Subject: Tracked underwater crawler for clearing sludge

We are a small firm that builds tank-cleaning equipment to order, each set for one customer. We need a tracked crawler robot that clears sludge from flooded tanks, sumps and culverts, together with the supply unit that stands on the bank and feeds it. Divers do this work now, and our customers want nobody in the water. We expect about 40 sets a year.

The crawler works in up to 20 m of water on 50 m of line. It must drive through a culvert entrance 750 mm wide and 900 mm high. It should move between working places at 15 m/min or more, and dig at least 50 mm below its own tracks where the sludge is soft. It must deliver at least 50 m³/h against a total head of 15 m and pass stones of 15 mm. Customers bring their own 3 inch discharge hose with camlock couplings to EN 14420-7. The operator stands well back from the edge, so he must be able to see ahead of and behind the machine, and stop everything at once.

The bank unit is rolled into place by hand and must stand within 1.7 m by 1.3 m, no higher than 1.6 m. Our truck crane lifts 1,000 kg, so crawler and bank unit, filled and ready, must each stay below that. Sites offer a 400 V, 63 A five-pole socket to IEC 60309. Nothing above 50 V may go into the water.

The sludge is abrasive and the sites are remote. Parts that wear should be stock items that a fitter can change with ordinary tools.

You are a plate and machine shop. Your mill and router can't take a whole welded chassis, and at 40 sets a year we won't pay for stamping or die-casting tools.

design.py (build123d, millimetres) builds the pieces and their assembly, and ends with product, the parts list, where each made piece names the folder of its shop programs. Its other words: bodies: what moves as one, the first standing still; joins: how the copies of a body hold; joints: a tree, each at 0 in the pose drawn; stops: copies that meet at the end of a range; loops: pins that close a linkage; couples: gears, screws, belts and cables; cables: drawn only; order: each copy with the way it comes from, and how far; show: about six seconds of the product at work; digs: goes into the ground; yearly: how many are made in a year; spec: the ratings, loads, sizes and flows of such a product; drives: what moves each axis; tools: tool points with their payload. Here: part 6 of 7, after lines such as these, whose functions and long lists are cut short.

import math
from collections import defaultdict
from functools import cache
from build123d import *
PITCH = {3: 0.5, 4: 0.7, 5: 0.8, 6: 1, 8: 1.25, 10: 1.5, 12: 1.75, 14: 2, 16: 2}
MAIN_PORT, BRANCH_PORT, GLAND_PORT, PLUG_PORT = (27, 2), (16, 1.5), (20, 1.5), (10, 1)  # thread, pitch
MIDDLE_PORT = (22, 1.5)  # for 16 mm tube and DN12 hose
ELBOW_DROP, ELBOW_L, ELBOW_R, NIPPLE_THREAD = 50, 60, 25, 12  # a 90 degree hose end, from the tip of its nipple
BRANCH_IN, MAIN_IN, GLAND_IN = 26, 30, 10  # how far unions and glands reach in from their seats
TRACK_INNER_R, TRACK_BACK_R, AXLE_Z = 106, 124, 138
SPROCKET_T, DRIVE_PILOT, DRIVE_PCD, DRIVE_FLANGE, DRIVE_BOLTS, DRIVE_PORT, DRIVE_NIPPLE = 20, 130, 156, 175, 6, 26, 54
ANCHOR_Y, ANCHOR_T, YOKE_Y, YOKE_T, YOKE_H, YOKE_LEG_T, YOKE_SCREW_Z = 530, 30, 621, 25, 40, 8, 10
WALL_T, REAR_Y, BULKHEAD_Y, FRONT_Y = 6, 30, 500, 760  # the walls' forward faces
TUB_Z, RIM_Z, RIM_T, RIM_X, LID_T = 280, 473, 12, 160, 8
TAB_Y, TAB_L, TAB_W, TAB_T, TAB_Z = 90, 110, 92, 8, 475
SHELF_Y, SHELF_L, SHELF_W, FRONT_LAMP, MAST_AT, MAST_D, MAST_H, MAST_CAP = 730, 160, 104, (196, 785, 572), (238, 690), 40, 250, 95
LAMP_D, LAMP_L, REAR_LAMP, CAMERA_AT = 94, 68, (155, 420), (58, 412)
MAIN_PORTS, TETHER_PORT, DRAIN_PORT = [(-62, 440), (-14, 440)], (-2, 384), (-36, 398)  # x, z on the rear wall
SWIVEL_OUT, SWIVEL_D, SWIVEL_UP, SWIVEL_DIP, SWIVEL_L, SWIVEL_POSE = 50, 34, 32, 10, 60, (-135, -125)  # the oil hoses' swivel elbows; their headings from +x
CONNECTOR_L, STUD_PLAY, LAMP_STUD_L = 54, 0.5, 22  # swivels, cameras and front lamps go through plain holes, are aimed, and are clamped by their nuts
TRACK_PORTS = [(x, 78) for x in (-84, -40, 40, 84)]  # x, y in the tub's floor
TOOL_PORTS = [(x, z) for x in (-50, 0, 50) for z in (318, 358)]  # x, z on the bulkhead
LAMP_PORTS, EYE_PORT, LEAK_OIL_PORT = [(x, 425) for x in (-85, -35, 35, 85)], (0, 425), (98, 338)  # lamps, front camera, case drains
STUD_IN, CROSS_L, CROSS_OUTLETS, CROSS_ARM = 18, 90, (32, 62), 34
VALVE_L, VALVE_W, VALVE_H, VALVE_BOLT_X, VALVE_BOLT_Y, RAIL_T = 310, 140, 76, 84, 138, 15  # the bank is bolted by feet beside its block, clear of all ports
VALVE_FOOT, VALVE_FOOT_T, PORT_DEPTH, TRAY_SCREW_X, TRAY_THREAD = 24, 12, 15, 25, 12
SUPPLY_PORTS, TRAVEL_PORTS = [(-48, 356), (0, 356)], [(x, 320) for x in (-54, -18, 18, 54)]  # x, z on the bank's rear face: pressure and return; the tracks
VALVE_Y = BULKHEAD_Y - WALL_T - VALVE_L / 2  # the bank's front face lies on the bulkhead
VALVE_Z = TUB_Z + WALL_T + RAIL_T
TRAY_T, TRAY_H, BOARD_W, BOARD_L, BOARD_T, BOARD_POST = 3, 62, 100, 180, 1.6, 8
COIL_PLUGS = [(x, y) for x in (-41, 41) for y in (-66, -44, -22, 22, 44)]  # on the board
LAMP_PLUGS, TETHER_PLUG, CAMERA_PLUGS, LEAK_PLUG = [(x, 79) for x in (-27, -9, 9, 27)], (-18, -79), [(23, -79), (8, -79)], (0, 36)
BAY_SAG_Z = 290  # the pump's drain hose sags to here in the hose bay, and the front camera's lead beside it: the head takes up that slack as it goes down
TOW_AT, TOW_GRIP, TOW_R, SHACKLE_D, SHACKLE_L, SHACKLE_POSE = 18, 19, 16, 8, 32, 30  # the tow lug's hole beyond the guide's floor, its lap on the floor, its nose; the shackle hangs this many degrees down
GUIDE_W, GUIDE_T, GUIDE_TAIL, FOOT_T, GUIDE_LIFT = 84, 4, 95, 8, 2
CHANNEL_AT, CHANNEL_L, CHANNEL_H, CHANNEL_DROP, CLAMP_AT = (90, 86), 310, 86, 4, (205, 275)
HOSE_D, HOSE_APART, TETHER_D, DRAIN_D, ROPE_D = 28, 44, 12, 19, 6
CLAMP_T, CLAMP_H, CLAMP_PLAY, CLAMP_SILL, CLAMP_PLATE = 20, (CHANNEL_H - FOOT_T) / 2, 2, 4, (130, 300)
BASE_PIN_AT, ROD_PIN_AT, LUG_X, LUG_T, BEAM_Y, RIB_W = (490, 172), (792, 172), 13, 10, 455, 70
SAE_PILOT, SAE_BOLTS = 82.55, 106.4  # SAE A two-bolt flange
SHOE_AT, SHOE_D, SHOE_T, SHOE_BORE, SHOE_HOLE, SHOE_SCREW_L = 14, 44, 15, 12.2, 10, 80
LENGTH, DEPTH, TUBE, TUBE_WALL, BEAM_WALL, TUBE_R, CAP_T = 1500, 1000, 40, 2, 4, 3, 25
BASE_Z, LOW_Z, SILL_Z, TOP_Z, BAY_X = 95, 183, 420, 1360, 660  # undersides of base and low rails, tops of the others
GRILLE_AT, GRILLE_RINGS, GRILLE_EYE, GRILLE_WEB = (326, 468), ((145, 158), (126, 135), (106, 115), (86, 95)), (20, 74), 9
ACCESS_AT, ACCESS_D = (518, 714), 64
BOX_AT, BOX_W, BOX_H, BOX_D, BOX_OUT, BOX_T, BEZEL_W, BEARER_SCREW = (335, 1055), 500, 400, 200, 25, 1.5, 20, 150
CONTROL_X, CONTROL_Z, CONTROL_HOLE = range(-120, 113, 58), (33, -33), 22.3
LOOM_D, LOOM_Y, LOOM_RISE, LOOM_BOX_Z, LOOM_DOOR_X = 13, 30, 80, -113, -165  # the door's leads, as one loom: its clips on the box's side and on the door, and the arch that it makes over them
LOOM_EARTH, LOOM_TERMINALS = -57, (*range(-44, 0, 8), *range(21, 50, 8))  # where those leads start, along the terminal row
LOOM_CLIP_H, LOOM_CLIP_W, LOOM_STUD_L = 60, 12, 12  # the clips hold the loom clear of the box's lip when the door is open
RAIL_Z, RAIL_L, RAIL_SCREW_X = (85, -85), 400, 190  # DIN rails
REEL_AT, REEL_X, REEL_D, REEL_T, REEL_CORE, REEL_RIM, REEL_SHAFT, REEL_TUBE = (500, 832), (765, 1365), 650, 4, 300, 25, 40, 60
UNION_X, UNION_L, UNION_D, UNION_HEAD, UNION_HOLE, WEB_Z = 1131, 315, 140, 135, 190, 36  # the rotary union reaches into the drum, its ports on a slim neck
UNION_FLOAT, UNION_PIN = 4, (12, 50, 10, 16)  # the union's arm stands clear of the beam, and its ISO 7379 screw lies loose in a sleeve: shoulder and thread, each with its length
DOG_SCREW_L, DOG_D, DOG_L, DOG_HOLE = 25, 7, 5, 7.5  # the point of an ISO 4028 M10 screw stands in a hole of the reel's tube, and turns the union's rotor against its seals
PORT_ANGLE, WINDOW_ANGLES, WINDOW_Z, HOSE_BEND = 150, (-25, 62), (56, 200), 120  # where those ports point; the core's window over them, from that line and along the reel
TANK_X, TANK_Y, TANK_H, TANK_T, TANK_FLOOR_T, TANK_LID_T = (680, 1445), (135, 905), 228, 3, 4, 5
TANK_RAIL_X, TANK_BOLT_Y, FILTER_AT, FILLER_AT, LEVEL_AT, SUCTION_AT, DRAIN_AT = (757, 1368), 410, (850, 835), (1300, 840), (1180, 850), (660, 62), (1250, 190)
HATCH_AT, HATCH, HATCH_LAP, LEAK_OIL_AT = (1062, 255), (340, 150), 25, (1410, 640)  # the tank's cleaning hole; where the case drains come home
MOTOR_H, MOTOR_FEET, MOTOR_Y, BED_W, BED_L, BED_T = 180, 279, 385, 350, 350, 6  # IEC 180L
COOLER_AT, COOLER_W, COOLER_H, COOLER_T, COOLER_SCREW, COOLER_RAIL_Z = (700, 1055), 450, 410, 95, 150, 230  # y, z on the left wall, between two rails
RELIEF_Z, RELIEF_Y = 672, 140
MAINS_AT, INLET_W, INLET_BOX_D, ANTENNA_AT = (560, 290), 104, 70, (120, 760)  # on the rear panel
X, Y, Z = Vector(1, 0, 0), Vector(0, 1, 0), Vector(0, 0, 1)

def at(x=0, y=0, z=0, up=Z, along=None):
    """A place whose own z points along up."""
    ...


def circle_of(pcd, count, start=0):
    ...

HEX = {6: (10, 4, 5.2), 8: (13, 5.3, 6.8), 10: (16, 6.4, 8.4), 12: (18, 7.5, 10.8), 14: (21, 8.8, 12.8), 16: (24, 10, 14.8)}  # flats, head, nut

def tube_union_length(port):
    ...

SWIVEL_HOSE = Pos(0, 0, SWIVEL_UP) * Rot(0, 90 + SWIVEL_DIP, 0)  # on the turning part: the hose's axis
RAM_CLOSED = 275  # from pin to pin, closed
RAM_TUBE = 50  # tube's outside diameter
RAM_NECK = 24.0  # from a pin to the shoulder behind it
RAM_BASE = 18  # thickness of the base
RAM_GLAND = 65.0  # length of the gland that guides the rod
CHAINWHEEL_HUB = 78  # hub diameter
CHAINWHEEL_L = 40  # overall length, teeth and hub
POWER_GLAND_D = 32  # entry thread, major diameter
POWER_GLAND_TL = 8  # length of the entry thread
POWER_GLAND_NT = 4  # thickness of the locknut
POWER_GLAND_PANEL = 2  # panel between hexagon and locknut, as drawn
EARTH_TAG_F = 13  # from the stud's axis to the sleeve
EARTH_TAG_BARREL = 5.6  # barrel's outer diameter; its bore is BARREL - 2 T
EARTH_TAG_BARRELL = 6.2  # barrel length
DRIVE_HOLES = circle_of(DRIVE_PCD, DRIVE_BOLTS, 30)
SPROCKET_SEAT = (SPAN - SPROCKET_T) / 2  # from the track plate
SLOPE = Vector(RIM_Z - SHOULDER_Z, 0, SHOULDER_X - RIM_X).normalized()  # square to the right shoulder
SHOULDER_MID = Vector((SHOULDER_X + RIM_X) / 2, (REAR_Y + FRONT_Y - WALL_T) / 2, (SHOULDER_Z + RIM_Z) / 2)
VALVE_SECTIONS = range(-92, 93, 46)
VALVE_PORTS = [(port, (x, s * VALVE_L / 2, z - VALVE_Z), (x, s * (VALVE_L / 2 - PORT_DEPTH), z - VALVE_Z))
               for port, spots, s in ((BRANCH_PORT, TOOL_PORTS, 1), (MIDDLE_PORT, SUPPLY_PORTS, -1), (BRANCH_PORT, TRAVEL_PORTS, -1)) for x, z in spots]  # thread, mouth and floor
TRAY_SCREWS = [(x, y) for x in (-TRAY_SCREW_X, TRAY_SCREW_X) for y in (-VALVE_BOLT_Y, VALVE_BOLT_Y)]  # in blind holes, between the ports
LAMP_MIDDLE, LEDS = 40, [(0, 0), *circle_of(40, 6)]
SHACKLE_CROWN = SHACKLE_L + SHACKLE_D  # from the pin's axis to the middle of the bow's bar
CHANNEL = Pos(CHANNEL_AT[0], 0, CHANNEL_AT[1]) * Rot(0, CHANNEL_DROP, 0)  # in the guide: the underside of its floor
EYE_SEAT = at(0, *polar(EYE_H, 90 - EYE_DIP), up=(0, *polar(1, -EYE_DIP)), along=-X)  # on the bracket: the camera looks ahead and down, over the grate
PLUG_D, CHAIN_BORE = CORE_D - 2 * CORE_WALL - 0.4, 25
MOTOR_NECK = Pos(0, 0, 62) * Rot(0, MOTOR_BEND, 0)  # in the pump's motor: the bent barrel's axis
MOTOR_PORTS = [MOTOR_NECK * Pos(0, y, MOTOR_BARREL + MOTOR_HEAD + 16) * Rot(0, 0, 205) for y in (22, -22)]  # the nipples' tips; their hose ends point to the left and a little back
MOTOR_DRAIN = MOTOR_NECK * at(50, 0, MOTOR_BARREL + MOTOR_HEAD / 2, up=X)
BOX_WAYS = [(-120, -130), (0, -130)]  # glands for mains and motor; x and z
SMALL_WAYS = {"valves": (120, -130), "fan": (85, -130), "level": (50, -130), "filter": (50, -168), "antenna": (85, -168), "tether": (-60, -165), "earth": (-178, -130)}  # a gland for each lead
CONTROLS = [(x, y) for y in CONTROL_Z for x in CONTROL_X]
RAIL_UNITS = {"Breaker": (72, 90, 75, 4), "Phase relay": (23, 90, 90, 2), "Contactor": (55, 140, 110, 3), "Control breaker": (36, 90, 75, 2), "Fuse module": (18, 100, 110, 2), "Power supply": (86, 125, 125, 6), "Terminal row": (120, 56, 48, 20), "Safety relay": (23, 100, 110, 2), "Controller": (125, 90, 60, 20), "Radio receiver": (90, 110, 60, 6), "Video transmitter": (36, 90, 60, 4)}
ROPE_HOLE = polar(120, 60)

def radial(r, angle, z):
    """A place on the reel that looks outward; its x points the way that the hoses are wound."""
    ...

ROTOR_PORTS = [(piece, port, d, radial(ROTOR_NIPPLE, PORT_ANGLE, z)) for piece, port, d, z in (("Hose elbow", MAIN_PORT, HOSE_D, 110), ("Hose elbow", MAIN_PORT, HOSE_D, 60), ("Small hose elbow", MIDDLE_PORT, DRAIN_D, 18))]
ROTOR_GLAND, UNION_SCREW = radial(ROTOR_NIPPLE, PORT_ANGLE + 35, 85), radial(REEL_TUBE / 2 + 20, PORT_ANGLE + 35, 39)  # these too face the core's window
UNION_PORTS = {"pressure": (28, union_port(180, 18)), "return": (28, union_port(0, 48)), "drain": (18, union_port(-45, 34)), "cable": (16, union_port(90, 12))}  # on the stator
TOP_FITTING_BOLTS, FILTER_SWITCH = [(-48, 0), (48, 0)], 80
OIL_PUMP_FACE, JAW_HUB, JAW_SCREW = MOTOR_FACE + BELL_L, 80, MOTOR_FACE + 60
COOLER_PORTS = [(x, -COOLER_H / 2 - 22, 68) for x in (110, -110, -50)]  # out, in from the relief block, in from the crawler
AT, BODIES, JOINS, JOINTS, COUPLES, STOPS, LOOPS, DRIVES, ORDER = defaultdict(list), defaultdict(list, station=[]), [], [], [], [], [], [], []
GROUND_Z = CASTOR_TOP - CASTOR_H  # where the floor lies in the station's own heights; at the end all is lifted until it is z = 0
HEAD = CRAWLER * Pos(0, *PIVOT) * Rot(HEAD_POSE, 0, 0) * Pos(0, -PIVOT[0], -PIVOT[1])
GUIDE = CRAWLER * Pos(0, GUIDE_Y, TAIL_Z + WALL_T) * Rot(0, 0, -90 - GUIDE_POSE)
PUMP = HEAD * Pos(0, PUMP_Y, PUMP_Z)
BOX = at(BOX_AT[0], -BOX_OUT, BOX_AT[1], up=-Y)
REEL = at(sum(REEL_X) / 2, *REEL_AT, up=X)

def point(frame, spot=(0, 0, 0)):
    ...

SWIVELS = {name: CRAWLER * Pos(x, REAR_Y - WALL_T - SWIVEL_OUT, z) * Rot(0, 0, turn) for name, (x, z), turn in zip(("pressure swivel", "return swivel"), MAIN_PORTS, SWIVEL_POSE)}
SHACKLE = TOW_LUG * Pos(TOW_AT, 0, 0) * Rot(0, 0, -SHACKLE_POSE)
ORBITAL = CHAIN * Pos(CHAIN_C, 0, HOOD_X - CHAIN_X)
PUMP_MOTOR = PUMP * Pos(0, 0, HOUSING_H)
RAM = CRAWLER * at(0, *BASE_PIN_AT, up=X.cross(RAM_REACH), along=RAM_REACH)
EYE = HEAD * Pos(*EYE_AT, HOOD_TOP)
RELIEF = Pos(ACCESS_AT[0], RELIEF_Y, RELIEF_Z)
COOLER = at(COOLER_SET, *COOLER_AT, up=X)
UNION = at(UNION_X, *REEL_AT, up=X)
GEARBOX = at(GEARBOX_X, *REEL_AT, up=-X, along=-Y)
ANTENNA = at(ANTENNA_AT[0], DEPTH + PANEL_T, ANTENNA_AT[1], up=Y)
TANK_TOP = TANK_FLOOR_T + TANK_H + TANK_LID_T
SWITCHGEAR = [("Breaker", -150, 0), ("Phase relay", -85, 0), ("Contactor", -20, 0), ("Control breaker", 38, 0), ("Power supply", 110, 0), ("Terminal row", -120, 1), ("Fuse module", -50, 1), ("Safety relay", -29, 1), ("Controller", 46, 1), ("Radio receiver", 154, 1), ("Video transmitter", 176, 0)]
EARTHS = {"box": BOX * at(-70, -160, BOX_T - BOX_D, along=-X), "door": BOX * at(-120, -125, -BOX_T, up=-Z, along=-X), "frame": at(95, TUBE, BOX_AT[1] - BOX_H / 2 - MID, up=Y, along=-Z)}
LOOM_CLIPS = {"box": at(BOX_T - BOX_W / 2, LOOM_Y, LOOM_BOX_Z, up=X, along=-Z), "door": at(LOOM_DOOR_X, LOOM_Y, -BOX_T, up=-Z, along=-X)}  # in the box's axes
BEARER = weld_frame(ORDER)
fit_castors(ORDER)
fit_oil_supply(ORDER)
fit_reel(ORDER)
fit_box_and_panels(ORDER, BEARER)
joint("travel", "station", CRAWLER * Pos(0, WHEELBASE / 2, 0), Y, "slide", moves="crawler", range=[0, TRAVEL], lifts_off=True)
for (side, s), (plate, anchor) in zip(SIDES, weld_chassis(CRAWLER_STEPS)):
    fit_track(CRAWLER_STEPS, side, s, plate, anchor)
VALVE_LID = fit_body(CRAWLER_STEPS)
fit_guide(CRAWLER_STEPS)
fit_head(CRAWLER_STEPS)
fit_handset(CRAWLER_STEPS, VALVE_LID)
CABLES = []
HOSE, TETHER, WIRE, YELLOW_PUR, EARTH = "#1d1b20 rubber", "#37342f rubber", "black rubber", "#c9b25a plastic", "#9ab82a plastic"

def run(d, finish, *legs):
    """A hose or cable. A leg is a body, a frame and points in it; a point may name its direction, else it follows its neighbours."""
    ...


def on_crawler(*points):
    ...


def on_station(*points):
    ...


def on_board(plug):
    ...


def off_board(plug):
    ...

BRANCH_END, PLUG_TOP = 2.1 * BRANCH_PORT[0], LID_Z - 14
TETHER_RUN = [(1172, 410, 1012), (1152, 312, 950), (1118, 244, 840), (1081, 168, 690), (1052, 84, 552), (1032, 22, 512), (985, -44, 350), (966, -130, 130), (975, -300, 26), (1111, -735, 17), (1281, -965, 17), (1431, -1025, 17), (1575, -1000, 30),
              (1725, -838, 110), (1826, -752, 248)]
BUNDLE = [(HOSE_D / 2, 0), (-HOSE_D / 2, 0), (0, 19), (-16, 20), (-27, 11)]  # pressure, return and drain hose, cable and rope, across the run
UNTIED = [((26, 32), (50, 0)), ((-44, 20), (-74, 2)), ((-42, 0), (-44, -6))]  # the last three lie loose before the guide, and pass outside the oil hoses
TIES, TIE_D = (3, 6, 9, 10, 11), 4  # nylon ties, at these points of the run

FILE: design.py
def lay_tether():
    """Three hoses, the cable and the wire rope, tied together from the reel to the guide. Only the rope is fast there, by its shackle: the others slide up to 150 in the fairleads, and bow behind the last tie."""
    spots, channel = [Vector(x, y, z + GROUND_Z * (y < -100)) for x, y, z in TETHER_RUN], GUIDE * CHANNEL  # once clear of the station, its heights count from the floor
    ways = [(b - a).normalized() for a, b in zip(spots, spots[1:] + [Vector(point(channel, (CHANNEL_L, 0, 0)))])]
    sections = []
    for k, (p, before, after) in enumerate(zip(spots, ways[:1] + ways, ways)):
        way = (before + after).normalized()
        sections.append(at(*p, up=way, along=X - way * way.X if k < 8 else Z.cross(way)))
    lines = [[("station", section, (x, y, 0, Z)) for section in sections] for x, y in BUNDLE]
    for line, spread in zip(lines[2:], UNTIED):
        line[-2:] = [("station", section, (*p, 0, Z)) for section, p in zip(sections[-2:], spread)]
    inner, side, wall = CLAMP_AT[0] - CLAMP_T / 2, HOSE_APART / 2, REAR_Y - WALL_T

    def fairlead(y, z, *more, splay=0, sag=0):
        return "hose guide", channel, (CHANNEL_L + 2 * abs(splay), y + splay, z - sag, (-1, -splay / 20, sag / 10)), (CLAMP_AT[1], y, z, -X), (inner, y, z, -X), *more

    for line, s, (name, swivel) in zip(lines, (-1, 1), SWIVELS.items()):
        run(HOSE_D, TETHER, *line, fairlead(s * side, FOOT_T + CLAMP_H, (75, s * side - 4, CHANNEL_H + 14)), (name, swivel * SWIVEL_HOSE, (0, 0, SWIVEL_L, -Z)))
    low = FOOT_T + CLAMP_SILL + DRAIN_D / 2
    run(DRAIN_D, TETHER, *lines[2], fairlead(-side, low, (90, -side, low, -X), (0, -14, 34), (-70, -26, 66), splay=-10, sag=3), on_crawler((DRAIN_PORT[0], wall - BRANCH_END, DRAIN_PORT[1], Y)))
    run(TETHER_D, TETHER, *lines[3], fairlead(side, FOOT_T + CLAMP_SILL + 7, (90, side, low, -X), (-20, 8, 36), splay=10), on_crawler((TETHER_PORT[0], wall - CONNECTOR_L, TETHER_PORT[1], Y)))
    crown, r = SHACKLE_CROWN, (SHACKLE_D + ROPE_D) / 2
    run(ROPE_D, "stainless steel", *lines[4], ("shackle", SHACKLE, (crown + 50, -ROPE_D / 2, 0, -X), (crown + 2, -r - 2, 0, -X), (crown - r, 0, 0, Y), (crown + 2, r + 2, 0, X), (crown + 50, ROPE_D / 2, 0, X)))
    run(8, WIRE, on_crawler((TETHER_PORT[0], wall + GLAND_IN, TETHER_PORT[1], Y), (8, 110, 425), (-8, 205, PLUG_TOP + 6, Y)), on_board(TETHER_PLUG))
    x, r = HOSE_D / 2, (HOSE_D + TIE_D) / 2
    loop = [(x, -r, 0, X), (x + r, 0, 0, Y), (x + 7, r, 0), (0, BUNDLE[2][1] + (DRAIN_D + TIE_D) / 2, 0, -X), (-22, 25.5, 0), (-32, 11, 0, -Y), (-x - r + 3, -10, 0), (-x, -r, 0, X), (x - 1, -r, 0, X)]
    for k in TIES:
        run(TIE_D, "#d8d4cc plastic", ("station", sections[k], *loop))

def lay_crawler():
    back, inside, wall = VALVE_Y - VALVE_L / 2, TUB_Z + BRANCH_IN, REAR_Y - WALL_T
    for (x, z), (to, low) in zip(MAIN_PORTS, SUPPLY_PORTS):  # pressure and return: two bends of 32 radius, after a straight for the nut
        start, middle = wall + MAIN_IN + 30, (x + to) / 2
        run(16, "stainless steel", on_crawler((x, wall + MAIN_IN, z, Y), (x, start, z, Y), (middle, start + 32, (z + low) / 2, (to - x, 0, low - z)), (to, back - tube_union_length(MIDDLE_PORT), low, Y)))
    for (x, y), (to, low) in zip(TRACK_PORTS, TRAVEL_PORTS):
        s, outer = math.copysign(1, x), abs(x) > 60
        run(10, "stainless steel", on_crawler((x, y, inside, Z), (0.7 * x + 0.3 * to, y + 26, inside + 26, (to - x, 50, 0)), (to, back - tube_union_length(BRANCH_PORT), low, Y)))
        z = AXLE_Z + (-DRIVE_PORT if outer else DRIVE_PORT)
        run(12, HOSE, on_crawler((x, y, TUB_Z - BRANCH_END, -Z), ((x + s * 43) / 2 + s * 8 * outer, 128 if outer else 104, z + 42, -Z), (s * 43, DRIVE_NIPPLE, z, -Y)))
    x, z = LEAK_OIL_PORT  # case drains: from both travel drives and the pump's motor to the bulkhead, and by a tube to the rear wall
    for s, outlet in zip((1, -1), CROSS_OUTLETS):
        run(10, HOSE, on_crawler((s * 43, DRIVE_NIPPLE, AXLE_Z, Y), (s * 40, 170, AXLE_Z + 8), (78 + 10 * s, 380, 212, Y), (78 + 10 * s, BEAM_Y + 10, 215, Y), (x, BULKHEAD_Y + outlet, z - CROSS_ARM - 25, Z), (x, BULKHEAD_Y + outlet, z - CROSS_ARM, Z)))
    run(16, "stainless steel", ("head", PUMP_MOTOR * MOTOR_DRAIN, (0, 0, 0, Z), (0, 0, 48, Z)))
    run(12, HOSE, ("head", PUMP_MOTOR * MOTOR_DRAIN, (0, 0, 48, Z)), ("head", PUMP_MOTOR * MOTOR_NECK, (150, -50, 30)), ("head", HEAD, (112, 890, 470)),
        on_crawler((72, FRONT_Y, 392, -Y - Z * 1.5), (x, 680, BAY_SAG_Z, -Y), (x, 635, (z + BAY_SAG_Z) / 2, Z - Y * 0.6), (x, BULKHEAD_Y + CROSS_L, z, -Y)))
    run(12, "stainless steel", on_crawler((x, BULKHEAD_Y - BRANCH_IN, z, -Y), (x, back, z, -Y), (30, 120, 372), (DRAIN_PORT[0], wall + BRANCH_IN + 10, DRAIN_PORT[1], -Y), (DRAIN_PORT[0], wall + BRANCH_IN, DRAIN_PORT[1], -Y)))
    start = BULKHEAD_Y + BRANCH_END
    for (x, z), port, loop in zip(TOOL_PORTS[4:], (RAM_NECK + RAM_BASE + 4, RAM_CLOSED - RAM_NECK - 12 - RAM_GLAND), (590, 650)):
        run(10, HOSE, on_crawler((x, start, z, Y), (x - 10, loop, z - 34)), ("barrel", RAM, (port, 0, RAM_TUBE / 2 + 10, -Z)))
    for (x, z), port, k in zip(TOOL_PORTS[2:4], MOTOR_PORTS[::-1], (0, 1)):  # the pump's hoses rise from bright couplings, and stand in two loops beside its motor
        foot, neck = ((-92 - 34 * k, 800 + 5 * k, height, Z) for height in (485, 545))
        run(20, HOSE, on_crawler((x, start, z, Y), (-14 * k, 600, 372 + 28 * k), (-50 - 36 * k, 690, 395 + 18 * k), (-76 - 22 * k, 757, 408 + 12 * k, Y + Z * 0.4), foot))
        run(26, "stainless steel", on_crawler(foot, neck))
        run(20, HOSE, on_crawler(neck, (-104 - 36 * k, 803 + 10 * k, 675 + 10 * k, Z)), ("head", PUMP_MOTOR * port, (ELBOW_L, 0, ELBOW_DROP, -X)))
    for (x, z), depth, k in zip(TOOL_PORTS[:2], (-44, -74), (0, 1)):
        run(16, HOSE, on_crawler((x, start, z, Y), (-48 + 22 * k, 600, z + 6 - 26 * k, Y), (-30 + 24 * k, 700, 345), (-30 + 24 * k, 757, 378, Y + Z * 0.5)), ("head", HEAD, (-94 + 24 * k, 870, 420), (-156 + 26 * k, 1010, 480 + 24 * k)), ("head", ORBITAL, (120, 0, depth, -X), (66, 0, depth, -X)))
    for (x, z), plug in zip(LAMP_PORTS, LAMP_PLUGS):
        s = math.copysign(1, x)
        gland = [off_board(plug), on_crawler((x * 0.6, VALVE_Y + 108, PLUG_TOP - 4, Y), (x, BULKHEAD_Y - 24, z + 10), (x, BULKHEAD_Y - 8, z, Y), (x, BULKHEAD_Y + 24, z, Y))]
        if abs(x) > 60:  # out through the shoulder to a front lamp
            hole, out = Vector(s * SHOULDER_MID.X, SHOULDER_MID.Y, SHOULDER_MID.Z), Vector(s * SLOPE.X, 0, SLOPE.Z)
            run(12, WIRE if s > 0 else YELLOW_PUR, *gland, on_crawler((s * 128, 566, 412, X * s), (s * 178, 500, 388, -Y), (*(hole - out * 14), out), (*(hole + out * 24), out), (s * 280, 430, 505 if s > 0 else 470), (s * 292, 560, 440),
                                                                   (s * 285, 640, 490), (s * 205, 672, FRONT_LAMP[2] - 8), (s * FRONT_LAMP[0], FRONT_LAMP[1] - LAMP_MIDDLE - 14, FRONT_LAMP[2], Y)))
        else:  # back inside the shoulder to a rear lamp
            run(7, WIRE, *gland, on_crawler((s * 95, 600, 440, X * s), (s * REAR_LAMP[0], 540, 436, -Y), (s * REAR_LAMP[0], REAR_Y + 4, REAR_LAMP[1], -Y)))
    run(6, WIRE, on_crawler((CAMERA_AT[0], REAR_Y + 4, CAMERA_AT[1], Y), (50, 130, 440), (CAMERA_PLUGS[0][0], VALVE_Y - 105, PLUG_TOP, Y)), on_board(CAMERA_PLUGS[0]))
    x, z = EYE_PORT
    run(6, WIRE, off_board(CAMERA_PLUGS[1]), on_crawler((12, VALVE_Y - 40, PLUG_TOP + 4, Y), (x, VALVE_Y + 100, PLUG_TOP + 4, Y), (x, BULKHEAD_Y - 26, z + 10), (x, BULKHEAD_Y - 8, z, Y), (x, BULKHEAD_Y + 24, z, Y), (24, 580, 410), (66, 660, 335, Y), (50, FRONT_Y, 420, Y + Z * 0.5)),
        ("head", HEAD, (84, 900, 420), (92, 1050, 385), (76, 1170, 348)), ("head", EYE * EYE_SEAT, (0, 0, -10, Z)))
    run(3, WIRE, off_board(LEAK_PLUG), on_crawler((-30, VALVE_Y + 62, PLUG_TOP + 6, -X), (-108, VALVE_Y + 69, 450), (-112, VALVE_Y + 69, 380, -Z), (-105, VALVE_Y + 69, TUB_Z + WALL_T + 3, -Z)))  # the leak probe's tips
    for plug, y in zip(COIL_PLUGS, [*VALVE_SECTIONS] * 2):
        s = math.copysign(1, plug[0])
        run(4, WIRE, off_board(plug), on_crawler((s * 62, VALVE_Y + plug[1], PLUG_TOP, X * s), (s * 88, VALVE_Y + y, VALVE_Z + VALVE_H + 46, -Z)))


def terminal(piece, x, side):
    """The upper (1) or lower (-1) terminals of a unit in the box."""
    along, rail = next(row[1:] for row in SWITCHGEAR if row[0] == piece)
    return along + x, RAIL_Z[rail] + side * RAIL_UNITS[piece][1] / 2, 0.4 * RAIL_UNITS[piece][2] - BOX_D


def through_floor(way):
    x, z = SMALL_WAYS.get(way) or BOX_WAYS[way]
    return [(x, -BOX_H / 2 + k, z, -Y) for k in (25, -34)]


def at_union(name, way):
    return "station", UNION * UNION_PORTS[name][1], (0, 0, 0, Z * way)


CRIMP_X, CRIMP_Z = EARTH_TAG_F - 0.8 + EARTH_TAG_BARRELL, 3 + EARTH_TAG_BARREL / 2  # the mouth of a ring terminal's barrel


def lay_station():
    pump, top = MOTOR_Y + OIL_PUMP_FACE + 94, LOW_Z + TUBE + TANK_TOP
    x, z = GRILLE_AT
    run(42, HOSE, on_station((TANK_X[0] - 16, SUCTION_AT[0], LOW_Z + TUBE + TANK_FLOOR_T + SUCTION_AT[1], -X), (552, 770, 350), (500, pump - 10, z - 24), (x + 72, pump, z, -X)))
    run(HOSE_D, HOSE, on_station((x, pump, z + 84, Z), (375, 850, 660), (450, 700, 708), (500, 400, 712), (ACCESS_AT[0] - 18, RELIEF_Y + 50, RELIEF_Z + 40, -Y)))
    run(HOSE_D, HOSE, on_station((ACCESS_AT[0] + 25, RELIEF_Y + 50, RELIEF_Z + 24, Y), (600, 270, 590), (720, 200, top + 40), (1000, 132, top + 26, X), (1280, 160, top + 42), (1416, 230, 640), (1428, 320, 808)), at_union("pressure", -1))
    run(HOSE_D, HOSE, at_union("return", 1), on_station((1410, 715, 770), (1400, 850, 620), (1000, 925, 590), (600, 915, 680), (400, 850, 755), (200, 720, 705)), ("station", COOLER, (*COOLER_PORTS[2], Y)))
    run(HOSE_D, HOSE, ("station", RELIEF, (24, 50, 62, Y)), on_station((540, 400, 770), (420, 600, 770), (200, 625, 705)), ("station", COOLER, (*COOLER_PORTS[1], Y)))
    run(HOSE_D, HOSE, ("station", COOLER, (*COOLER_PORTS[0], -Y)), on_station((190, 805, 675), (400, 755, 622), (560, 735, 575), (720, 720, 530), (FILTER_AT[0] - 30, 715, top + 28), (FILTER_AT[0], FILTER_AT[1] - 54, top + 26, Y)))
    run(DRAIN_D, HOSE, at_union("drain", 1), on_station((LEAK_OIL_AT[0], LEAK_OIL_AT[1] - 10, 660), (*LEAK_OIL_AT, top + BRANCH_END, -Z)))
    for k in (-1, 1):
        run(12, HOSE, ("station", RELIEF, (50, 14 * k, 55, X)), on_station((600, RELIEF_Y + 70 + 14 * k, 760), (572 - 10 * k, 250, 900)), ("station", GEARBOX, (190, 120, 14 * k), (190, 76, 14 * k, -Y)))
    rise = polar(HOSE_BEND, 45)
    for _, _, d, tip in ROTOR_PORTS:  # from each elbow in one bend out through the slot, into the coil's first layer
        run(d, HOSE, ("reel", UNION * tip * Pos(ELBOW_L, 0, ELBOW_DROP), (0, 0, 0, X), (rise[0], 0, rise[1] - HOSE_BEND, X - Z)))
    first = (REEL_CORE + TETHER_D) / 2
    run(TETHER_D, HOSE, ("reel", UNION * ROTOR_GLAND, (0, 0, 0, Z), (0, 0, 35, Z)), ("reel", UNION * radial(first, PORT_ANGLE + 58, 85), (0, 0, 0, X + Z * 0.2)))
    x_r, y_r = ROPE_HOLE
    run(ROPE_D, "stainless steel", ("reel", REEL, (x_r, y_r, WEB_Z - 12, Z), (x_r, y_r, WEB_Z + 6, Z), *((*polar(r, PORT_ANGLE + turn), WINDOW_Z[0] + 7) for r, turn in ((132, -60), (139, -15), (142, 22), (154, 55)))))
    run(TETHER_D, HOSE, ("reel", REEL, *((*polar(r, turn), z) for r, turn, z in ((first + 1, -20, 226), (first + 5, 5, 236), (195, 45, 248), (220, 90, 255), (190, 140, 258), (first + 2, 190, 256), (first + 2, 220, 250), (first + 2, 250, 240), (first + 3, 275, 226)))))  # a loose turn of the cable at the drum's bare end
    mains = terminal("Breaker", 0, -1)
    run(20, WIRE, ("station", BOX, (*mains, -Y), (-196, 0, -165), (-202, -100, -165), (-165, -135, -112), *through_floor(0)), on_station((130, 150, 700), (90, 500, 330), (200, 800, 262), (MAINS_AT[0] - 90, 800, MAINS_AT[1] - 14), (MAINS_AT[0], DEPTH - INLET_BOX_D - 36, MAINS_AT[1], Y), (MAINS_AT[0], DEPTH - 33, MAINS_AT[1], Y)))
    run(20, WIRE, ("station", BOX, (*terminal("Contactor", 0, -1), -Y), (11, -25, -115), (13, -130, -115), *through_floor(1)), on_station((x, 170, 740), (x, 280, 700), (x, MOTOR_Y + 20, z + 220, Y)))
    leads = {"valves": (terminal("Controller", 56, -1), ("station", RELIEF, (-58, 23, 124, -Z))),
             "fan": (terminal("Controller", 42, -1), on_station((420, 150, 796), (400, 260, 815), (290, 560, 880)), ("station", COOLER, (0, -90, COOLER_T + 104), (0, -55, COOLER_T + 56, Y))),
             "level": (terminal("Controller", 14, -1), on_station((388, 135, 785), (400, 200, 770), (450, 300, 775), (560, 700, 690), (900, 880, 545), (LEVEL_AT[0] - 30, LEVEL_AT[1] + 6, top + 66), (*LEVEL_AT, top + 30, -Z))),
             "filter": (terminal("Controller", 28, -1), on_station((400, 200, 790), (450, 300, 790), (565, 690, 703), (FILTER_AT[0] - 50, FILTER_AT[1] - 25, top + 125), (*FILTER_AT, top + FILTER_SWITCH, -Z))),
             "antenna": (terminal("Radio receiver", -30, -1), on_station((405, 205, 803), (250, 400, 800), (215, 800, 800), (ANTENNA_AT[0], 930, ANTENNA_AT[1] + 6)), ("station", ANTENNA, (0, 0, -GLAND_IN, Z))),
             "tether": (terminal("Terminal row", 48, -1), on_station((300, 200, 770), (500, 300, 755), (590, 370, 640), (720, 380, top + 8, X), (1340, 380, top + 8, X), (1446, 385, 680), (1446, 400, 900), (1436, 460, 962)), at_union("cable", -1))}
    for way, (start, *legs) in leads.items():
        run(TETHER_D if way == "tether" else 7, WIRE, ("station", BOX, (*start, -Y), *through_floor(way)), *legs)
    run(5, WIRE, ("station", RELIEF, (-46, 23, 124, Z), (0, 23, 158, X), (58, 23, 124, -Z)))  # the valves' four-core lead goes on to the second reel coil and to the unloading coil
    run(5, WIRE, ("station", RELIEF, (-74, 23, 124, Z), (-80, -2, 142, -Y), (-84, -20, 58, -Z)))
    for d, start, end, side, reach in ((10, "Breaker", "Contactor", 1, 185), (5, "Breaker", "Phase relay", 1, 150), (6, "Contactor", "Control breaker", 1, 178), (6, "Control breaker", "Power supply", -1, 2), (6, "Terminal row", "Fuse module", -1, -152), (6, "Terminal row", "Safety relay", 1, -15), (6, "Safety relay", "Radio receiver", 1, -8),
                                       (5, "Safety relay", "Controller", 1, -20), (5, "Controller", "Radio receiver", 1, -18), (9, "Terminal row", "Controller", -1, -168), (5, "Fuse module", "Controller", -1, -148)):
        a, b = terminal(start, 6, side), terminal(end, -6, side)
        run(d, WIRE, ("station", BOX, (*a, Y * side), ((a[0] + b[0]) / 2, reach, a[2], X), (*b, -Y * side)))
    run(6, WIRE, ("station", BOX, (*terminal("Power supply", 0, -1), -Y), (80, 2, -187, -X), (-15, 2, -187, -X), (*terminal("Fuse module", 0, 1), -Y)))
    run(5, WIRE, ("station", BOX, (*terminal("Contactor", -20, -1), -Y), (*terminal("Safety relay", 0, 1), -Y)))
    run(5, WIRE, ("station", BOX, (*terminal("Phase relay", 0, -1), -Y), (-55, 5, -178), (*terminal("Safety relay", -8, 1)[:2], -170, -Y)))
    run(5, WIRE, ("station", BOX, (*terminal("Video transmitter", 9, -1), -Y), (*terminal("Radio receiver", 30, 1), -Y)))  # to the antenna's second lead
    run(6, WIRE, ("station", BOX, (*terminal("Video transmitter", -9, -1), -Y), (130, 10, -178, -X), (-30, 8, -178, -X), (*terminal("Terminal row", 56, 1), -Y)))  # supply and both video pairs
    box, frame = (("station", EARTHS[name], (45, 0, 7, -X), (30, 0, CRIMP_Z, -X), (CRIMP_X, 0, CRIMP_Z, -X)) for name in ("box", "frame"))
    run(5, EARTH, ("station", BOX, (*terminal("Terminal row", -18, -1), -Y), (-138, -142, -186)), box)
    run(6, EARTH, ("station", BOX, (*terminal("Terminal row", -36, -1), -Y), *through_floor("earth")), on_station((125, 80, 762)), frame)


def loom(along, across=0, aside=0):
    """One lead of the door's loom, from its terminal up through the box's clip, over the arch and down through the door's clip.
    The arch is 250 long, and the clips stand 57 apart with the door shut and 171 with it open: only the arch flexes."""
    fixed, swung = (Vector(point(clip, (0, 0, LOOM_CLIP_H))) for clip in LOOM_CLIPS.values())
    way = (swung - fixed).normalized()
    fixed, swung = (p + way * (across * s) + Y.cross(way) * aside for p, s in ((fixed, 1), (swung, -1)))
    crown = (fixed + swung) / 2 + Y * (LOOM_RISE + (swung - fixed).length / 2)
    start = Vector(terminal("Terminal row", along, 1))
    gather = ((start.X + fixed.X) / 2, start.Y + 42, (start.Z + 2 * fixed.Z) / 3)
    return (("station", BOX, (*start, Y), gather, *((*(fixed + Y * up), Y) for up in (-LOOM_CLIP_W / 2, LOOM_CLIP_W / 2, LOOM_RISE)), (*crown, way)),
            ("door", BOX, *((*(swung + Y * up), -Y) for up in (LOOM_RISE, LOOM_CLIP_W / 2, -LOOM_CLIP_W / 2))))


def lay_door():
    """The earth lead lies in the middle of the loom, and round it two fine-stranded cores to each control."""
    run(5, EARTH, *loom(LOOM_EARTH), ("door", BOX, (LOOM_DOOR_X - 12, -95, -22)), ("door", EARTHS["door"], (30, 0, CRIMP_Z, -X), (CRIMP_X, 0, CRIMP_Z, -X)))
    for k, ((x, y), place) in enumerate(zip(CONTROLS, circle_of(LOOM_D - 3.2, len(CONTROLS)))):
        row, depth = math.copysign(2, y), -78 - 3 * (k % len(CONTROL_X))
        run(3, WIRE, *loom(LOOM_TERMINALS[k], *place), ("door", BOX, (x - 20, row, depth, X), (x - 2, 0.7 * y, depth + 6), (x, y, -52, Z)))


lay_tether()
lay_crawler()
lay_station()
lay_door()

LIFT = Pos(0, 0, -GROUND_Z)
for spots in AT.values():
    spots[:] = [LIFT * spot for spot in spots]
for place in [entry["at"] for entry in JOINTS + LOOPS] + [stop[1] for cable in CABLES for stop in cable["through"]]:
    place[2] = round(place[2] - GROUND_Z, 4)
HEAD, PUMP, SHACKLE = LIFT * HEAD, LIFT * PUMP, LIFT * SHACKLE


# ================================================================ the pieces
STAINLESS, STEEL, SHEET = "stainless steel 304", "mild steel S235", "steel DC01"
SHAFTING = "stainless steel 420"  # bar bought quenched and tempered, 600 MPa yield
BRIGHT, GREY, YELLOW, LIGHT, BLACK = "stainless steel", "#4d545c paint", "#eab000 paint", "#d2d4da paint", "#24262c paint"


def made(folder, material, finish):
    return {"folder": folder, "material": material, "finish": finish}


def a4(size):
    return {"bought": size, "material": "stainless steel 316", "finish": BRIGHT}


def unit(name, material, finish, grams, threads=()):
    return {"bought": name, "material": material, "finish": finish, "grams": grams, **({"threads": threads} if threads else {})}


def male(d, pitch, length):
    return {"male": True, "d": d, "pitch": pitch, "from": [0, 0, 0], "to": [0, 0, -length]}


def female(d, start, end, pitch=None):
    return {"male": False, "d": d, "pitch": pitch or PITCH[d], "from": list(start), "to": list(end)}


def nipple(port, tip):
    return {**male(*port, NIPPLE_THREAD), "from": point(tip, (0, 0, -NIPPLE_THREAD)), "to": point(tip)}


def grub_hole(d, spot):
    return female(d, point(spot), point(spot, (0, 0, -d)))


PIECES = {
    "Tub": made("tub", STAINLESS, BRIGHT),
    "Valve rail": made("valve_rail", STAINLESS, BRIGHT),
    "Bulkhead": made("bulkhead", STAINLESS, BRIGHT),
    "Rear wall": made("rear_wall", STAINLESS, BRIGHT),
    "Track plate": made("track_plate", STAINLESS, BRIGHT),
    "Member pad": made("member_pad", STAINLESS, BRIGHT),
    "Cross beam": made("cross_beam", STAINLESS, BRIGHT),
    "Beam rib": made("beam_rib", STAINLESS, BRIGHT),
    "Base lug": made("base_lug", STAINLESS, BRIGHT),
    "Front wall": made("front_wall", STAINLESS, BRIGHT),
    "Shoulder": made("shoulder", STAINLESS, BRIGHT),
    "Rim": made("rim", STAINLESS, BRIGHT),
    "Lifting tab": made("lifting_tab", STAINLESS, BRIGHT),
    "Gusset": made("gusset", STAINLESS, BRIGHT),
    "Lamp shelf": made("lamp_shelf", STAINLESS, BRIGHT),
    "Mast": made("mast", STAINLESS, BRIGHT),
    "Mast cap": made("mast_cap", STAINLESS, BRIGHT),
    "Tail bracket": made("tail_bracket", STAINLESS, BRIGHT),
    "Kingpin socket": made("kingpin_socket", STAINLESS, BRIGHT),
    "Stop block": made("stop_block", STAINLESS, BRIGHT),
    "Cross member": made("cross_member", STAINLESS, BRIGHT),
    "Side guard": made("side_guard", STAINLESS, BRIGHT),
    "Track roller": made("track_roller", STAINLESS, BRIGHT),
    "Roller sleeve": made("roller_sleeve", STAINLESS, BRIGHT),
    "Idler hub": made("idler_hub", STAINLESS, BRIGHT),
    "Idler disc": made("idler_disc", STAINLESS, BRIGHT),
    "Idler sleeve": made("idler_sleeve", STAINLESS, BRIGHT),
    "Bearing spacer": made("bearing_spacer", STAINLESS, BRIGHT),
    "Yoke bar": {**made("yoke_bar", STAINLESS, BRIGHT), "threads": [female(16, (-YOKE_T / 2, 0, 0), (YOKE_T / 2, 0, 0))]},
    "Yoke leg": made("yoke_leg", STAINLESS, BRIGHT),
    "Anchor bar": made("anchor_bar", STAINLESS, BRIGHT),
    "Anchor gusset": made("anchor_gusset", STAINLESS, BRIGHT),
    "Board tray": made("board_tray", STAINLESS, BRIGHT),
    "Valve lid": made("valve_lid", STAINLESS, BRIGHT),
    "Hose bay lid": made("hose_bay_lid", STAINLESS, BRIGHT),
    "Guide foot": made("guide_foot", STAINLESS, BRIGHT),
    "Guide cheek": made("guide_cheek", STAINLESS, BRIGHT),
    "Guide floor": made("guide_floor", STAINLESS, BRIGHT),
    "Tow lug": made("tow_lug", STAINLESS, BRIGHT),
    "Clamp plate": made("clamp_plate", STAINLESS, BRIGHT),
    "Pivot boss": made("pivot_boss", STAINLESS, BRIGHT),
    "Kingpin boss": made("kingpin_boss", STAINLESS, BRIGHT),
    "Keeper": made("keeper", STAINLESS, BRIGHT),
    "Hood": made("hood", STAINLESS, BRIGHT),
    "Suction box": made("suction_box", STAINLESS, BRIGHT),
    "Arm": made("arm", STAINLESS, BRIGHT),
    "Rod lug": made("rod_lug", STAINLESS, BRIGHT),
    "Pump deck": made("pump_deck", STAINLESS, BRIGHT),
    "Drive cheek": made("drive_cheek", STAINLESS, BRIGHT),
    "Idle cheek": made("idle_cheek", STAINLESS, BRIGHT),
    "Grate": made("grate", STAINLESS, BRIGHT),
    "Camera bracket": made("camera_bracket", STAINLESS, BRIGHT),
    "Screen": made("screen", STAINLESS, BRIGHT),
    "Auger tube": made("auger_tube", STAINLESS, BRIGHT),
    "Auger plug": made("auger_plug", STAINLESS, BRIGHT),
    "Left-hand flight": made("left_flight", STAINLESS, BRIGHT),
    "Right-hand flight": made("right_flight", STAINLESS, BRIGHT),
    "Case lid": made("case_lid", STAINLESS, BRIGHT),
    "Case band": made("case_band", STAINLESS, BRIGHT),
    "Tensioner band": made("tensioner_band", STAINLESS, BRIGHT),
    "Case flange": made("case_flange", STAINLESS, BRIGHT),
    "Case gasket": made("case_gasket", "rubber NBR", "black rubber"),
    "Chain shoe": made("chain_shoe", "acetal (POM)", "white plastic"),
    "Flange bearing housing": made("flange_bearing_housing", STAINLESS, BRIGHT),
    "Blind bearing housing": made("blind_bearing_housing", STAINLESS, BRIGHT),
    "Housing shim": made("housing_shim", STAINLESS, BRIGHT),
    "Volute": made("volute", STAINLESS, BRIGHT),
    "Impeller": made("impeller", STAINLESS, BRIGHT),
    "Impeller washer": made("impeller_washer", STAINLESS, BRIGHT),
    "Coupling": made("coupling", STAINLESS, BRIGHT),
    "Roller axle": made("roller_axle", SHAFTING, BRIGHT),
    "Idler axle": made("idler_axle", SHAFTING, BRIGHT),
    "Kingpin": made("kingpin", SHAFTING, BRIGHT),
    "Drive stub": made("drive_stub", SHAFTING, BRIGHT),
    "Idle stub": made("idle_stub", SHAFTING, BRIGHT),
    "Pump shaft": made("pump_shaft", SHAFTING, BRIGHT),
    "Pivot shaft": made("pivot_shaft", SHAFTING, BRIGHT),
    "Cylinder pin": made("ram_pin", SHAFTING, BRIGHT),
    "Sprocket": made("sprocket", "wear steel 450 HB", "black paint"),
    "Wear plate": made("wear_plate", "wear steel 450 HB", "black paint"),
    "Bearing housing": made("bearing_housing", STAINLESS, BRIGHT),
    "Bearing retainer": made("bearing_retainer", STAINLESS, BRIGHT),
    "Distance ring": made("distance_ring", STAINLESS, BRIGHT),
    "Pivot bush": unit("wrapped bronze flanged bush 30 x 34 x 26, flange 42 x 2, with grease pockets", "phosphor bronze", "bronze", 54),
    "Clamp half": made("clamp_half", "acetal (POM)", "black plastic"),
    "Roller bush": made("roller_bush", "acetal (POM)", "black plastic"),
    "Driver board": made("driver_board", "FR4", "green"),
    "Left post": made("left_post", STEEL, GREY),
    "Right post": made("right_post", STEEL, GREY),
    "Middle post": made("middle_post", STEEL, GREY),
    "Long rail": made("long_rail", STEEL, GREY),
    "Top rail": made("top_rail", STEEL, GREY),
    "Sill rail": made("sill_rail", STEEL, GREY),
    "Cross rail": made("cross_rail", STEEL, GREY),
    "Panel rail": made("panel_rail", STEEL, GREY),
    "Cooler rail": made("cooler_rail", STEEL, GREY),
    "Tank rail": made("tank_rail", STEEL, GREY),
    "Reel beam": made("reel_beam", STEEL, GREY),
    "Gear beam": made("gear_beam", STEEL, GREY),
    "Bearer": made("bearer", STEEL, GREY),
    "Frame stub": made("frame_stub", STEEL, GREY),
    "Post cap": made("post_cap", STEEL, GREY),
    "Castor pad": made("castor_pad", STEEL, GREY),
    "Tie lug": made("tie_lug", STEEL, GREY),
    "Motor bed": made("motor_bed", STEEL, GREY),
    "Gear plate": made("gear_plate", STEEL, GREY),
    "Small sleeve": made("small_sleeve", STEEL, GREY),
    "Large sleeve": made("large_sleeve", STEEL, GREY),
    "Relief shelf": made("relief_shelf", STEEL, GREY),
    "Roller bracket": made("roller_bracket", STEEL, GREY),
    "Bracket cap": made("bracket_cap", STEEL, GREY),
    "Guide roller": made("guide_roller", STEEL, "#727880 paint"),
    "Guide axle": made("guide_axle", STEEL, "zinc steel"),
    "Tank floor": made("tank_floor", STEEL, BLACK),
    "Tank suction wall": made("tank_suction_wall", STEEL, BLACK),
    "Tank wall": made("tank_wall", STEEL, BLACK),
    "Tank baffle": made("tank_baffle", STEEL, BLACK),
    "Tank lid": made("tank_lid", STEEL, BLACK),
    "Tank cover": made("tank_cover", STEEL, BLACK),
    "Tank gasket": made("tank_gasket", "rubber NBR", "black rubber"),
    "Front panel": made("front_panel", SHEET, YELLOW),
    "Rear panel": made("rear_panel", SHEET, YELLOW),
    "Left panel": made("left_panel", SHEET, YELLOW),
    "Right panel": made("right_panel", SHEET, YELLOW),
    "Roof": made("roof", SHEET, YELLOW),
    "Box shell": made("box_shell", SHEET, LIGHT),
    "Box floor": made("box_floor", SHEET, LIGHT),
    "Box roof": made("box_roof", SHEET, LIGHT),
    "Box bezel": made("box_bezel", SHEET, LIGHT),
    "Box rebate": made("box_rebate", SHEET, LIGHT),
    "Box lip": made("box_lip", SHEET, LIGHT),
    "Box shim": made("box_shim", STAINLESS, BRIGHT),
    "Door": made("door", SHEET, LIGHT),
    "Door gasket": made("door_gasket", "foam", "black rubber"),
    "Cooler seal": made("cooler_seal", "foam", "black rubber"),
    "Hinge block": made("hinge_block", STEEL, LIGHT),
    "Latch block": made("latch_block", STEEL, LIGHT),
    "Reel tube": made("reel_tube", STEEL, BLACK),
    "Reel flange": made("reel_flange", STEEL, BLACK),
    "Open reel flange": made("open_reel_flange", STEEL, BLACK),
    "Reel web": made("reel_web", STEEL, BLACK),
    "Reel core": made("reel_core", STEEL, BLACK),
    "Hand hole cover": made("hand_hole_cover", STEEL, BLACK),
    "Reel rim": made("reel_rim", STEEL, BLACK),
    "Reel drive stub": made("reel_drive_stub", STEEL, BLACK),
    "Reel union stub": made("reel_union_stub", STEEL, BLACK),
    "Board screw": a4("ISO4762 M3x6"),
    "Drive screw": a4("ISO4762 M10x20"),
    "Sprocket screw": a4("ISO4762 M10x30"),
    "Axle screw": a4("ISO4762 M10x25"),
    "Keeper screw": a4("ISO4762 M10x20"),
    "Valve screw": a4("ISO4762 M8x25"),
    "Tray screw": a4("ISO4762 M6x12"),
    "Clamp screw": a4("ISO4762 M8x90"),
    "Screw M8x16": a4("ISO4762 M8x16"),
    "Screw M8x20": a4("ISO4762 M8x20"),
    "Screw M8x25": a4("ISO4762 M8x25"),
    "Screw M12x20": a4("ISO4762 M12x20"),
    "Screw M12x30": {"bought": "ISO4762 M12x30"},
    "Torque arm screw": unit("shoulder screw 12 x 50, M10, ISO 7379, 12.9", "steel", "blackened steel", 68, [male(UNION_PIN[2], PITCH[UNION_PIN[2]], UNION_PIN[3])]),
    "Guard screw": a4("ISO7380 M10x20"),
    "Case screw": a4("ISO4762 M6x16"),
    "Screen screw": a4("ISO7380 M6x16"),
    "Hinge screw": {"bought": "ISO7380 M6x30"},
    "Lid screw": a4("ISO10642 M6x20"),
    "Cover screw": {"bought": "ISO10642 M4x8"},
    "Yoke screw": a4("ISO10642 M8x20"),
    "Adjuster screw": a4("ISO4017 M16x120"),
    "Tensioner screw": unit("hexagon screw ISO4017 M12 x 80 with split pin hole, DIN962 form S", "stainless steel 316", BRIGHT, 88, [male(12, PITCH[12], SHOE_SCREW_L)]),
    "Bolt M8x30": a4("ISO4017 M8x30"),
    "Tank bolt": {"bought": "ISO4017 M10x60"},
    "Buffer bolt": {"bought": "ISO4017 M10x70"},
    "Bell bolt": {"bought": "ISO4017 M16x60"},
    "Motor bolt": {"bought": "ISO4017 M12x45"},
    "Pillow bolt": {"bought": "ISO4017 M14x50"},
    "Beam bolt": {"bought": "ISO4017 M14x80"},
    "Thrust nut": a4("ISO4032 M16"),
    "Tensioner nut": a4("ISO4032 M12"),
    "Lamp nut": a4("ISO4032 M12"),
    "Screen nut": a4("ISO4032 M6"),
    "Nut M6": {"bought": "ISO7040 M6"},
    "Nut M10": {"bought": "ISO7040 M10"},
    "Nut M12": {"bought": "ISO7040 M12"},
    "Nut M14": {"bought": "ISO7040 M14"},
    "Bell nut": {"bought": "ISO4032 M16"},
    "Branch locknut": a4("ISO4035 M16x1.5"),
    "Motor O-ring": {"bought": "ORING 80x2", "material": "rubber NBR", "finish": "black rubber"},
    "Axle O-ring": {"bought": "ORING 20x2", "material": "rubber NBR", "finish": "black rubber"},
    "Stub O-ring": {"bought": "ORING 30x2", "material": "rubber NBR", "finish": "black rubber"},
    "Locknut": a4("ISO4035 M16"),
    "Chain wheel set screw": a4("ISO4026 M6x16"),
    "Grub screw M8": {"bought": "ISO4026 M8x8"},
    "Nut M8": {"bought": "ISO4032 M8"},
    "Castor nut": {"bought": "ISO4032 M10"},
    "Union set screw": unit("set screw with dog point ISO4028 M10 x 25, 45H", "steel", "blackened steel", 11, [male(10, PITCH[10], DOG_SCREW_L - DOG_L)]),
    "Panel screw": {"bought": "TAPPING 6.3x16"},
    "Rail screw": {"bought": "TAPPING 4.8x13"},
    "Inlet screw": {"bought": "TAPPING 4.8x19"},
    "Wheel bearing outer ring": {"bought": "BEARING 6204"},
    "Wheel bearing inner ring": {"bought": "BEARING 6204"},
    "Pump bearing outer ring": unit("deep groove ball bearing 6306, 30 x 72 x 19", "bearing steel 100Cr6", "bright steel", 230),
    "Pump bearing inner ring": unit("deep groove ball bearing 6306, 30 x 72 x 19", "bearing steel 100Cr6", "bright steel", 120),
    "Thrust bearing outer ring": unit("double row angular contact ball bearing 3306, 30 x 72 x 30.2, 42.5 kN", "bearing steel 100Cr6", "bright steel", 370),
    "Thrust bearing inner ring": unit("double row angular contact ball bearing 3306, 30 x 72 x 30.2, 42.5 kN", "bearing steel 100Cr6", "bright steel", 160),
    "Key 6": unit("parallel key DIN6885 A 6 x 6 x 20", "stainless steel", "bright steel", 5),
    "Key 8": unit("parallel key DIN6885 A 8 x 7 x 32", "steel C45", "bright steel", 13),
    "Key 12": unit("parallel key DIN6885 A 12 x 8 x 80", "steel C45", "bright steel", 58),
    "Key 14": unit("parallel key DIN6885 A 14 x 9 x 100", "steel C45", "bright steel", 96),
    "Spring pin": unit("slotted spring pin ISO8752 10 x 60, martensitic stainless", "stainless steel 420", "bright steel", 22),
    "Shoe pin": unit("slotted spring pin ISO8752 3 x 40, stainless", "stainless steel", "bright steel", 1.4),
    "Mains inlet": unit("panel inlet IEC 60309, 400 V 63 A, 5 poles, IP67", "PA6 V0", "#b0242a plastic", 420),
    "Inlet box": unit("insulating back box for an IEC 60309 inlet, IP67, with gasket and M32 entry", "PC V0", "grey plastic", 330, [female(POWER_GLAND_D, (0, 0, -INLET_BOX_D), (0, 0, POWER_GLAND_TL - INLET_BOX_D), 1.5)]),
    "Wheel seal turning ring": unit("floating face seal 38 x 51 x 20, chilled iron on NBR torics, 3 bar", "cast iron", "blackened steel", 36),
    "Wheel seal standing ring": unit("floating face seal 38 x 51 x 20, chilled iron on NBR torics, 3 bar", "cast iron", "blackened steel", 36),
    "Wheel seal toric": unit("floating face seal 38 x 51 x 20, chilled iron on NBR torics, 3 bar", "rubber NBR", "black rubber", 5),
    "Auger seal turning ring": unit("floating face seal 48 x 62 x 25, chilled iron on NBR torics, 3 bar", "cast iron", "blackened steel", 58),
    "Auger seal standing ring": unit("floating face seal 48 x 62 x 25, chilled iron on NBR torics, 3 bar", "cast iron", "blackened steel", 58),
    "Auger seal toric": unit("floating face seal 48 x 62 x 25, chilled iron on NBR torics, 3 bar", "rubber NBR", "black rubber", 10),
    "Face seal seat": unit("mechanical seal, rubber bellows type MG1, 25 mm, seat G60, silicon carbide faces, 12 bar", "stainless steel", "bright steel", 18),
    "Face seal rotor": unit("mechanical seal, rubber bellows type MG1, 25 mm, seat G60, silicon carbide faces, 12 bar", "stainless steel", "bright steel", 52),
    "Rubber track": unit("rubber track 150 x 72 x 32, steel cords and drive bars", "rubber", "#232323 rubber", 14000),
    "Travel drive case": unit("hydraulic travel drive: piston motor 10 cm3, planetary gearbox 25:1, spring brake, face seal, case drain port", "ductile iron", "black paint", 11000, [female(10, (*p, 0), (*p, 14)) for p in DRIVE_HOLES]),
    "Travel drive hub": unit("hydraulic travel drive: piston motor 10 cm3, planetary gearbox 25:1, spring brake, face seal, case drain port", "ductile iron", "black paint", 6500, [female(10, (*p, SPROCKET_SEAT), (*p, SPROCKET_SEAT - 12)) for p in DRIVE_HOLES]),
    "Branch union": unit("hydraulic bulkhead union M16 x 1.5, 24 degree cone, with soft seal", "stainless steel", "bright steel", 75, [male(*BRANCH_PORT, 16)]),
    "Stud union": unit("long stud union M16 x 1.5, 24 degree cone, with soft seals at the port and under its hexagon", "stainless steel", "bright steel", 70, [male(*BRANCH_PORT, STUD_IN)]),
    "Drain cross": unit("bulkhead manifold union M16 x 1.5, three branches, 24 degree cones, with soft seal", "stainless steel", "bright steel", 280, [male(*BRANCH_PORT, 16)]),
    "Main locknut": unit("bulkhead locknut M27 x 2", "stainless steel", "bright steel", 43, [female(MAIN_PORT[0], (0, 0, 0), (0, 0, 10), MAIN_PORT[1])]),
    "Gland locknut": unit("gland locknut M20 x 1.5", "stainless steel", "bright steel", 4.5, [female(GLAND_PORT[0], (0, 0, 0), (0, 0, 3), GLAND_PORT[1])]),

    "Sealing nut": unit("sealing locknut M12 with polyamide ring", "stainless steel", "bright steel", 15, [female(12, (0, 0, 0), (0, 0, HEX[12][2]))]),
    "Lid O-ring": unit("O-ring 450 x 4, NBR 70", "rubber NBR", "black rubber", 22),
    "Earth stud": unit("earthing weld stud M6 with contact shoulder", "mild steel S235", "zinc steel", 6, [{"male": True, "d": 6, "pitch": PITCH[6], "from": [0, 0, 3], "to": [0, 0, 13]}]),
    "Loom stud": unit("weld stud ISO13918 PT M6 x 12", "mild steel S235", "zinc steel", 2.6, [{"male": True, "d": 6, "pitch": PITCH[6], "from": [0, 0, 1], "to": [0, 0, LOOM_STUD_L]}]),
    "Loom clip": unit("stand-off cable clip for a 13 mm bundle, 60 high, M6 foot", "PA6 V0", "black plastic", 9, [female(6, (0, 0, 2), (0, 0, LOOM_STUD_L + 2))]),
    "Ring terminal": unit("crimp ring terminal M6, yellow, 4-6 mm2", "copper, tinned", "tin", 1.87),
    "Ring terminal sleeve": unit("crimp ring terminal M6, yellow, 4-6 mm2", "pvc", "yellow plastic", 0.19),
    "Power gland body": unit("brass cable gland M32 x 1.5, cable 14 to 21 mm, IP68", "brass", "nickel-plated", 77.6, [male(POWER_GLAND_D, 1.5, POWER_GLAND_TL)]),
    "Power gland seal": unit("brass cable gland M32 x 1.5, cable 14 to 21 mm, IP68", "rubber", "black", 4.2),
    "Power gland dome nut": unit("brass cable gland M32 x 1.5, cable 14 to 21 mm, IP68", "brass", "nickel-plated", 48),
    "Power gland locknut": unit("brass cable gland M32 x 1.5, cable 14 to 21 mm, IP68", "brass", "nickel-plated", 8.3, [female(POWER_GLAND_D, (0, 0, -POWER_GLAND_PANEL), (0, 0, -POWER_GLAND_PANEL - POWER_GLAND_NT), 1.5)]),
    "Drain plug": unit("magnetic drain plug G1/2 in its weld boss", "mild steel S235", "zinc steel", 120),
    "Main union": unit("hydraulic bulkhead swivel elbow M27 x 2, 250 bar, ball-bearing swivel, 24 degree cones, with soft seal", "stainless steel", "bright steel", 400, [male(*MAIN_PORT, 18)]),
    "Main swivel": unit("hydraulic bulkhead swivel elbow M27 x 2, 250 bar, ball-bearing swivel, 24 degree cones, with soft seal", "stainless steel", "bright steel", 260),
    "Hose elbow": unit("hose end, 90 degrees, DN19, swivel nut M27 x 2, with its ferrule", "steel", "zinc steel", 280, [female(MAIN_PORT[0], (0, 0, -NIPPLE_THREAD), (0, 0, 0), MAIN_PORT[1])]),
    "Small hose elbow": unit("hose end, 90 degrees, DN12, swivel nut M22 x 1.5, with its ferrule", "stainless steel", "bright steel", 150, [female(MIDDLE_PORT[0], (0, 0, -NIPPLE_THREAD), (0, 0, 0), MIDDLE_PORT[1])]),
    "Cable gland": unit("cable gland M20 x 1.5, cable 6 to 12 mm, IP68, 5 bar", "stainless steel", "bright steel", 48, [male(*GLAND_PORT, GLAND_IN)]),
    "Tether socket": unit("underwater connector, 8 poles, 10 A, 30 bar: bulkhead M20 x 1.5 with O-ring and 1.5 mm2 pigtails, plug moulded on the cable, locking sleeve", "stainless steel", "bright steel", 75, [male(*GLAND_PORT, GLAND_IN)]),
    "Tether plug": unit("underwater connector, 8 poles, 10 A, 30 bar: bulkhead M20 x 1.5 with O-ring and 1.5 mm2 pigtails, plug moulded on the cable, locking sleeve", "acetal (POM)", "black plastic", 30),
    "Valve bank": unit("hydraulic valve bank on feet, 5 proportional sections, 24 V 0.8 A coils, 210 bar, with load-holding valve; P and T M22 x 1.5, ten work ports M16 x 1.5", "aluminium and steel", "dark grey paint", 19000,
                       [*(female(port[0], *ends, port[1]) for port, *ends in VALVE_PORTS), *(female(6, (*p, VALVE_H), (*p, VALVE_H - TRAY_THREAD)) for p in TRAY_SCREWS)]),
    "Supply union": unit("stud union M22 x 1.5 for 16 mm tube, cutting ring, with soft seal", "stainless steel", "bright steel", 135, [male(*MIDDLE_PORT, NIPPLE_THREAD)]),
    "Travel union": unit("stud union M16 x 1.5 for 10 mm tube, cutting ring, with soft seal", "stainless steel", "bright steel", 65, [male(*BRANCH_PORT, NIPPLE_THREAD)]),
    "Board spacer": unit("hexagon standoff M3 x 8, male and female", "brass", "brass", 1.5, [male(3, 0.5, 5), female(3, (0, 0, BOARD_POST), (0, 0, 2))]),
    "Rear lamp": unit("underwater LED lamp 24 V 12 W, IP68, rear stud M20", "stainless steel", "stainless steel", 850, [male(*GLAND_PORT, 10)]),
    "Rear lamp lens": unit("underwater LED lamp 24 V 12 W, IP68, rear stud M20", "glass", "#1c2430 glass", 40),
    "Front lamp": unit("underwater LED lamp 24 V 18 W, IP68, on a stirrup", "stainless steel", "stainless steel", 1100, [{"male": True, "d": 12, "pitch": PITCH[12], "from": [0, TAB_Z + TAB_T - FRONT_LAMP[2], LAMP_MIDDLE], "to": [0, TAB_Z + TAB_T - FRONT_LAMP[2] - LAMP_STUD_L, LAMP_MIDDLE]}]),
    "Front lamp lens": unit("underwater LED lamp 24 V 18 W, IP68, on a stirrup", "glass", "#1c2430 glass", 40),
    "Camera": unit("underwater camera 1080p 24 V 3 W, IP68, rear stud M20 with face seal", "stainless steel", "stainless steel", 700, [male(*GLAND_PORT, 10)]),
    "Camera dome": unit("underwater camera 1080p 24 V 3 W, IP68, rear stud M20 with face seal", "glass", "#6d6a66 glass", 45),
    "Handset case": unit("radio remote control handset, two levers, video receiver and screen, stop button, neck strap", "PA6-GF30", "#f03c14 plastic", 1400),
    "Handset panel": unit("radio remote control handset, two levers, video receiver and screen, stop button, neck strap", "PA6-GF30", "#38363c plastic", 550),
    "Handset bar": unit("radio remote control handset, two levers, video receiver and screen, stop button, neck strap", "aluminium", "aluminium", 50),
    "Handset strap": unit("radio remote control handset, two levers, video receiver and screen, stop button, neck strap", "webbing", "#242226 cloth", 60),
    "Flange bearing outer ring": unit("spherical roller bearing 22206, 30 x 62 x 20, self-aligning by 2 degrees", "bearing steel 100Cr6", "bright steel", 115),
    "Flange bearing inner ring": unit("spherical roller bearing 22206, 30 x 62 x 20, self-aligning by 2 degrees", "bearing steel 100Cr6", "bright steel", 170),
    "Auger motor case": unit("orbital hydraulic motor 160 cm3, SAE A flange, 25 mm shaft, high-pressure shaft seal", "cast iron", "grey paint", 6250, [female(12, (s * SAE_BOLTS / 2, 0, 0), (s * SAE_BOLTS / 2, 0, -14)) for s in (-1, 1)]),
    "Auger motor shaft": unit("orbital hydraulic motor 160 cm3, SAE A flange, 25 mm shaft, high-pressure shaft seal", "steel", "bright steel", 440),
    "Chain wheel": unit("sprocket 16B-1, 13 teeth, bore 25, keyway 8", "steel C45", "bright steel", 1800, [female(6, *((*polar(d / 2, turn), CHAINWHEEL_L / 2) for d in (CHAINWHEEL_HUB, CHAIN_BORE))) for turn in (0, 90)]),
    "Chain": unit("roller chain 16B-1, simplex, 30 pitches", "steel", "bright steel", 2060),
    "Grease cap": unit("oil plug M10 x 1 with sealing ring and cap", "PA6", "#d02a22 plastic", 9, [male(*PLUG_PORT, 5)]),
    "Oil plug": unit("taper screw plug DIN906 M10 x 1", "stainless steel", "bright steel", 4, [male(*PLUG_PORT, 8)]),
    "Outlet adapter": unit("camlock adapter DN80 (3 inch), EN 14420-7, weld end", "stainless steel 304", "stainless steel", 1100),
    "Pump motor case": unit("bent-axis hydraulic piston motor 16 cm3, 80 mm four-bolt flange, 20 mm keyed shaft, with check valve and case drain port", "cast iron", "#77757c paint", 5200, [nipple(MIDDLE_PORT, port) for port in MOTOR_PORTS]),
    "Pump motor shaft": unit("bent-axis hydraulic piston motor 16 cm3, 80 mm four-bolt flange, 20 mm keyed shaft, with check valve and case drain port", "steel", "bright steel", 255),
    "Cylinder barrel": unit("hydraulic cylinder 40/25 x 100, eye ends for 20 mm pins, 180 bar", "steel", "grey paint", 2034),
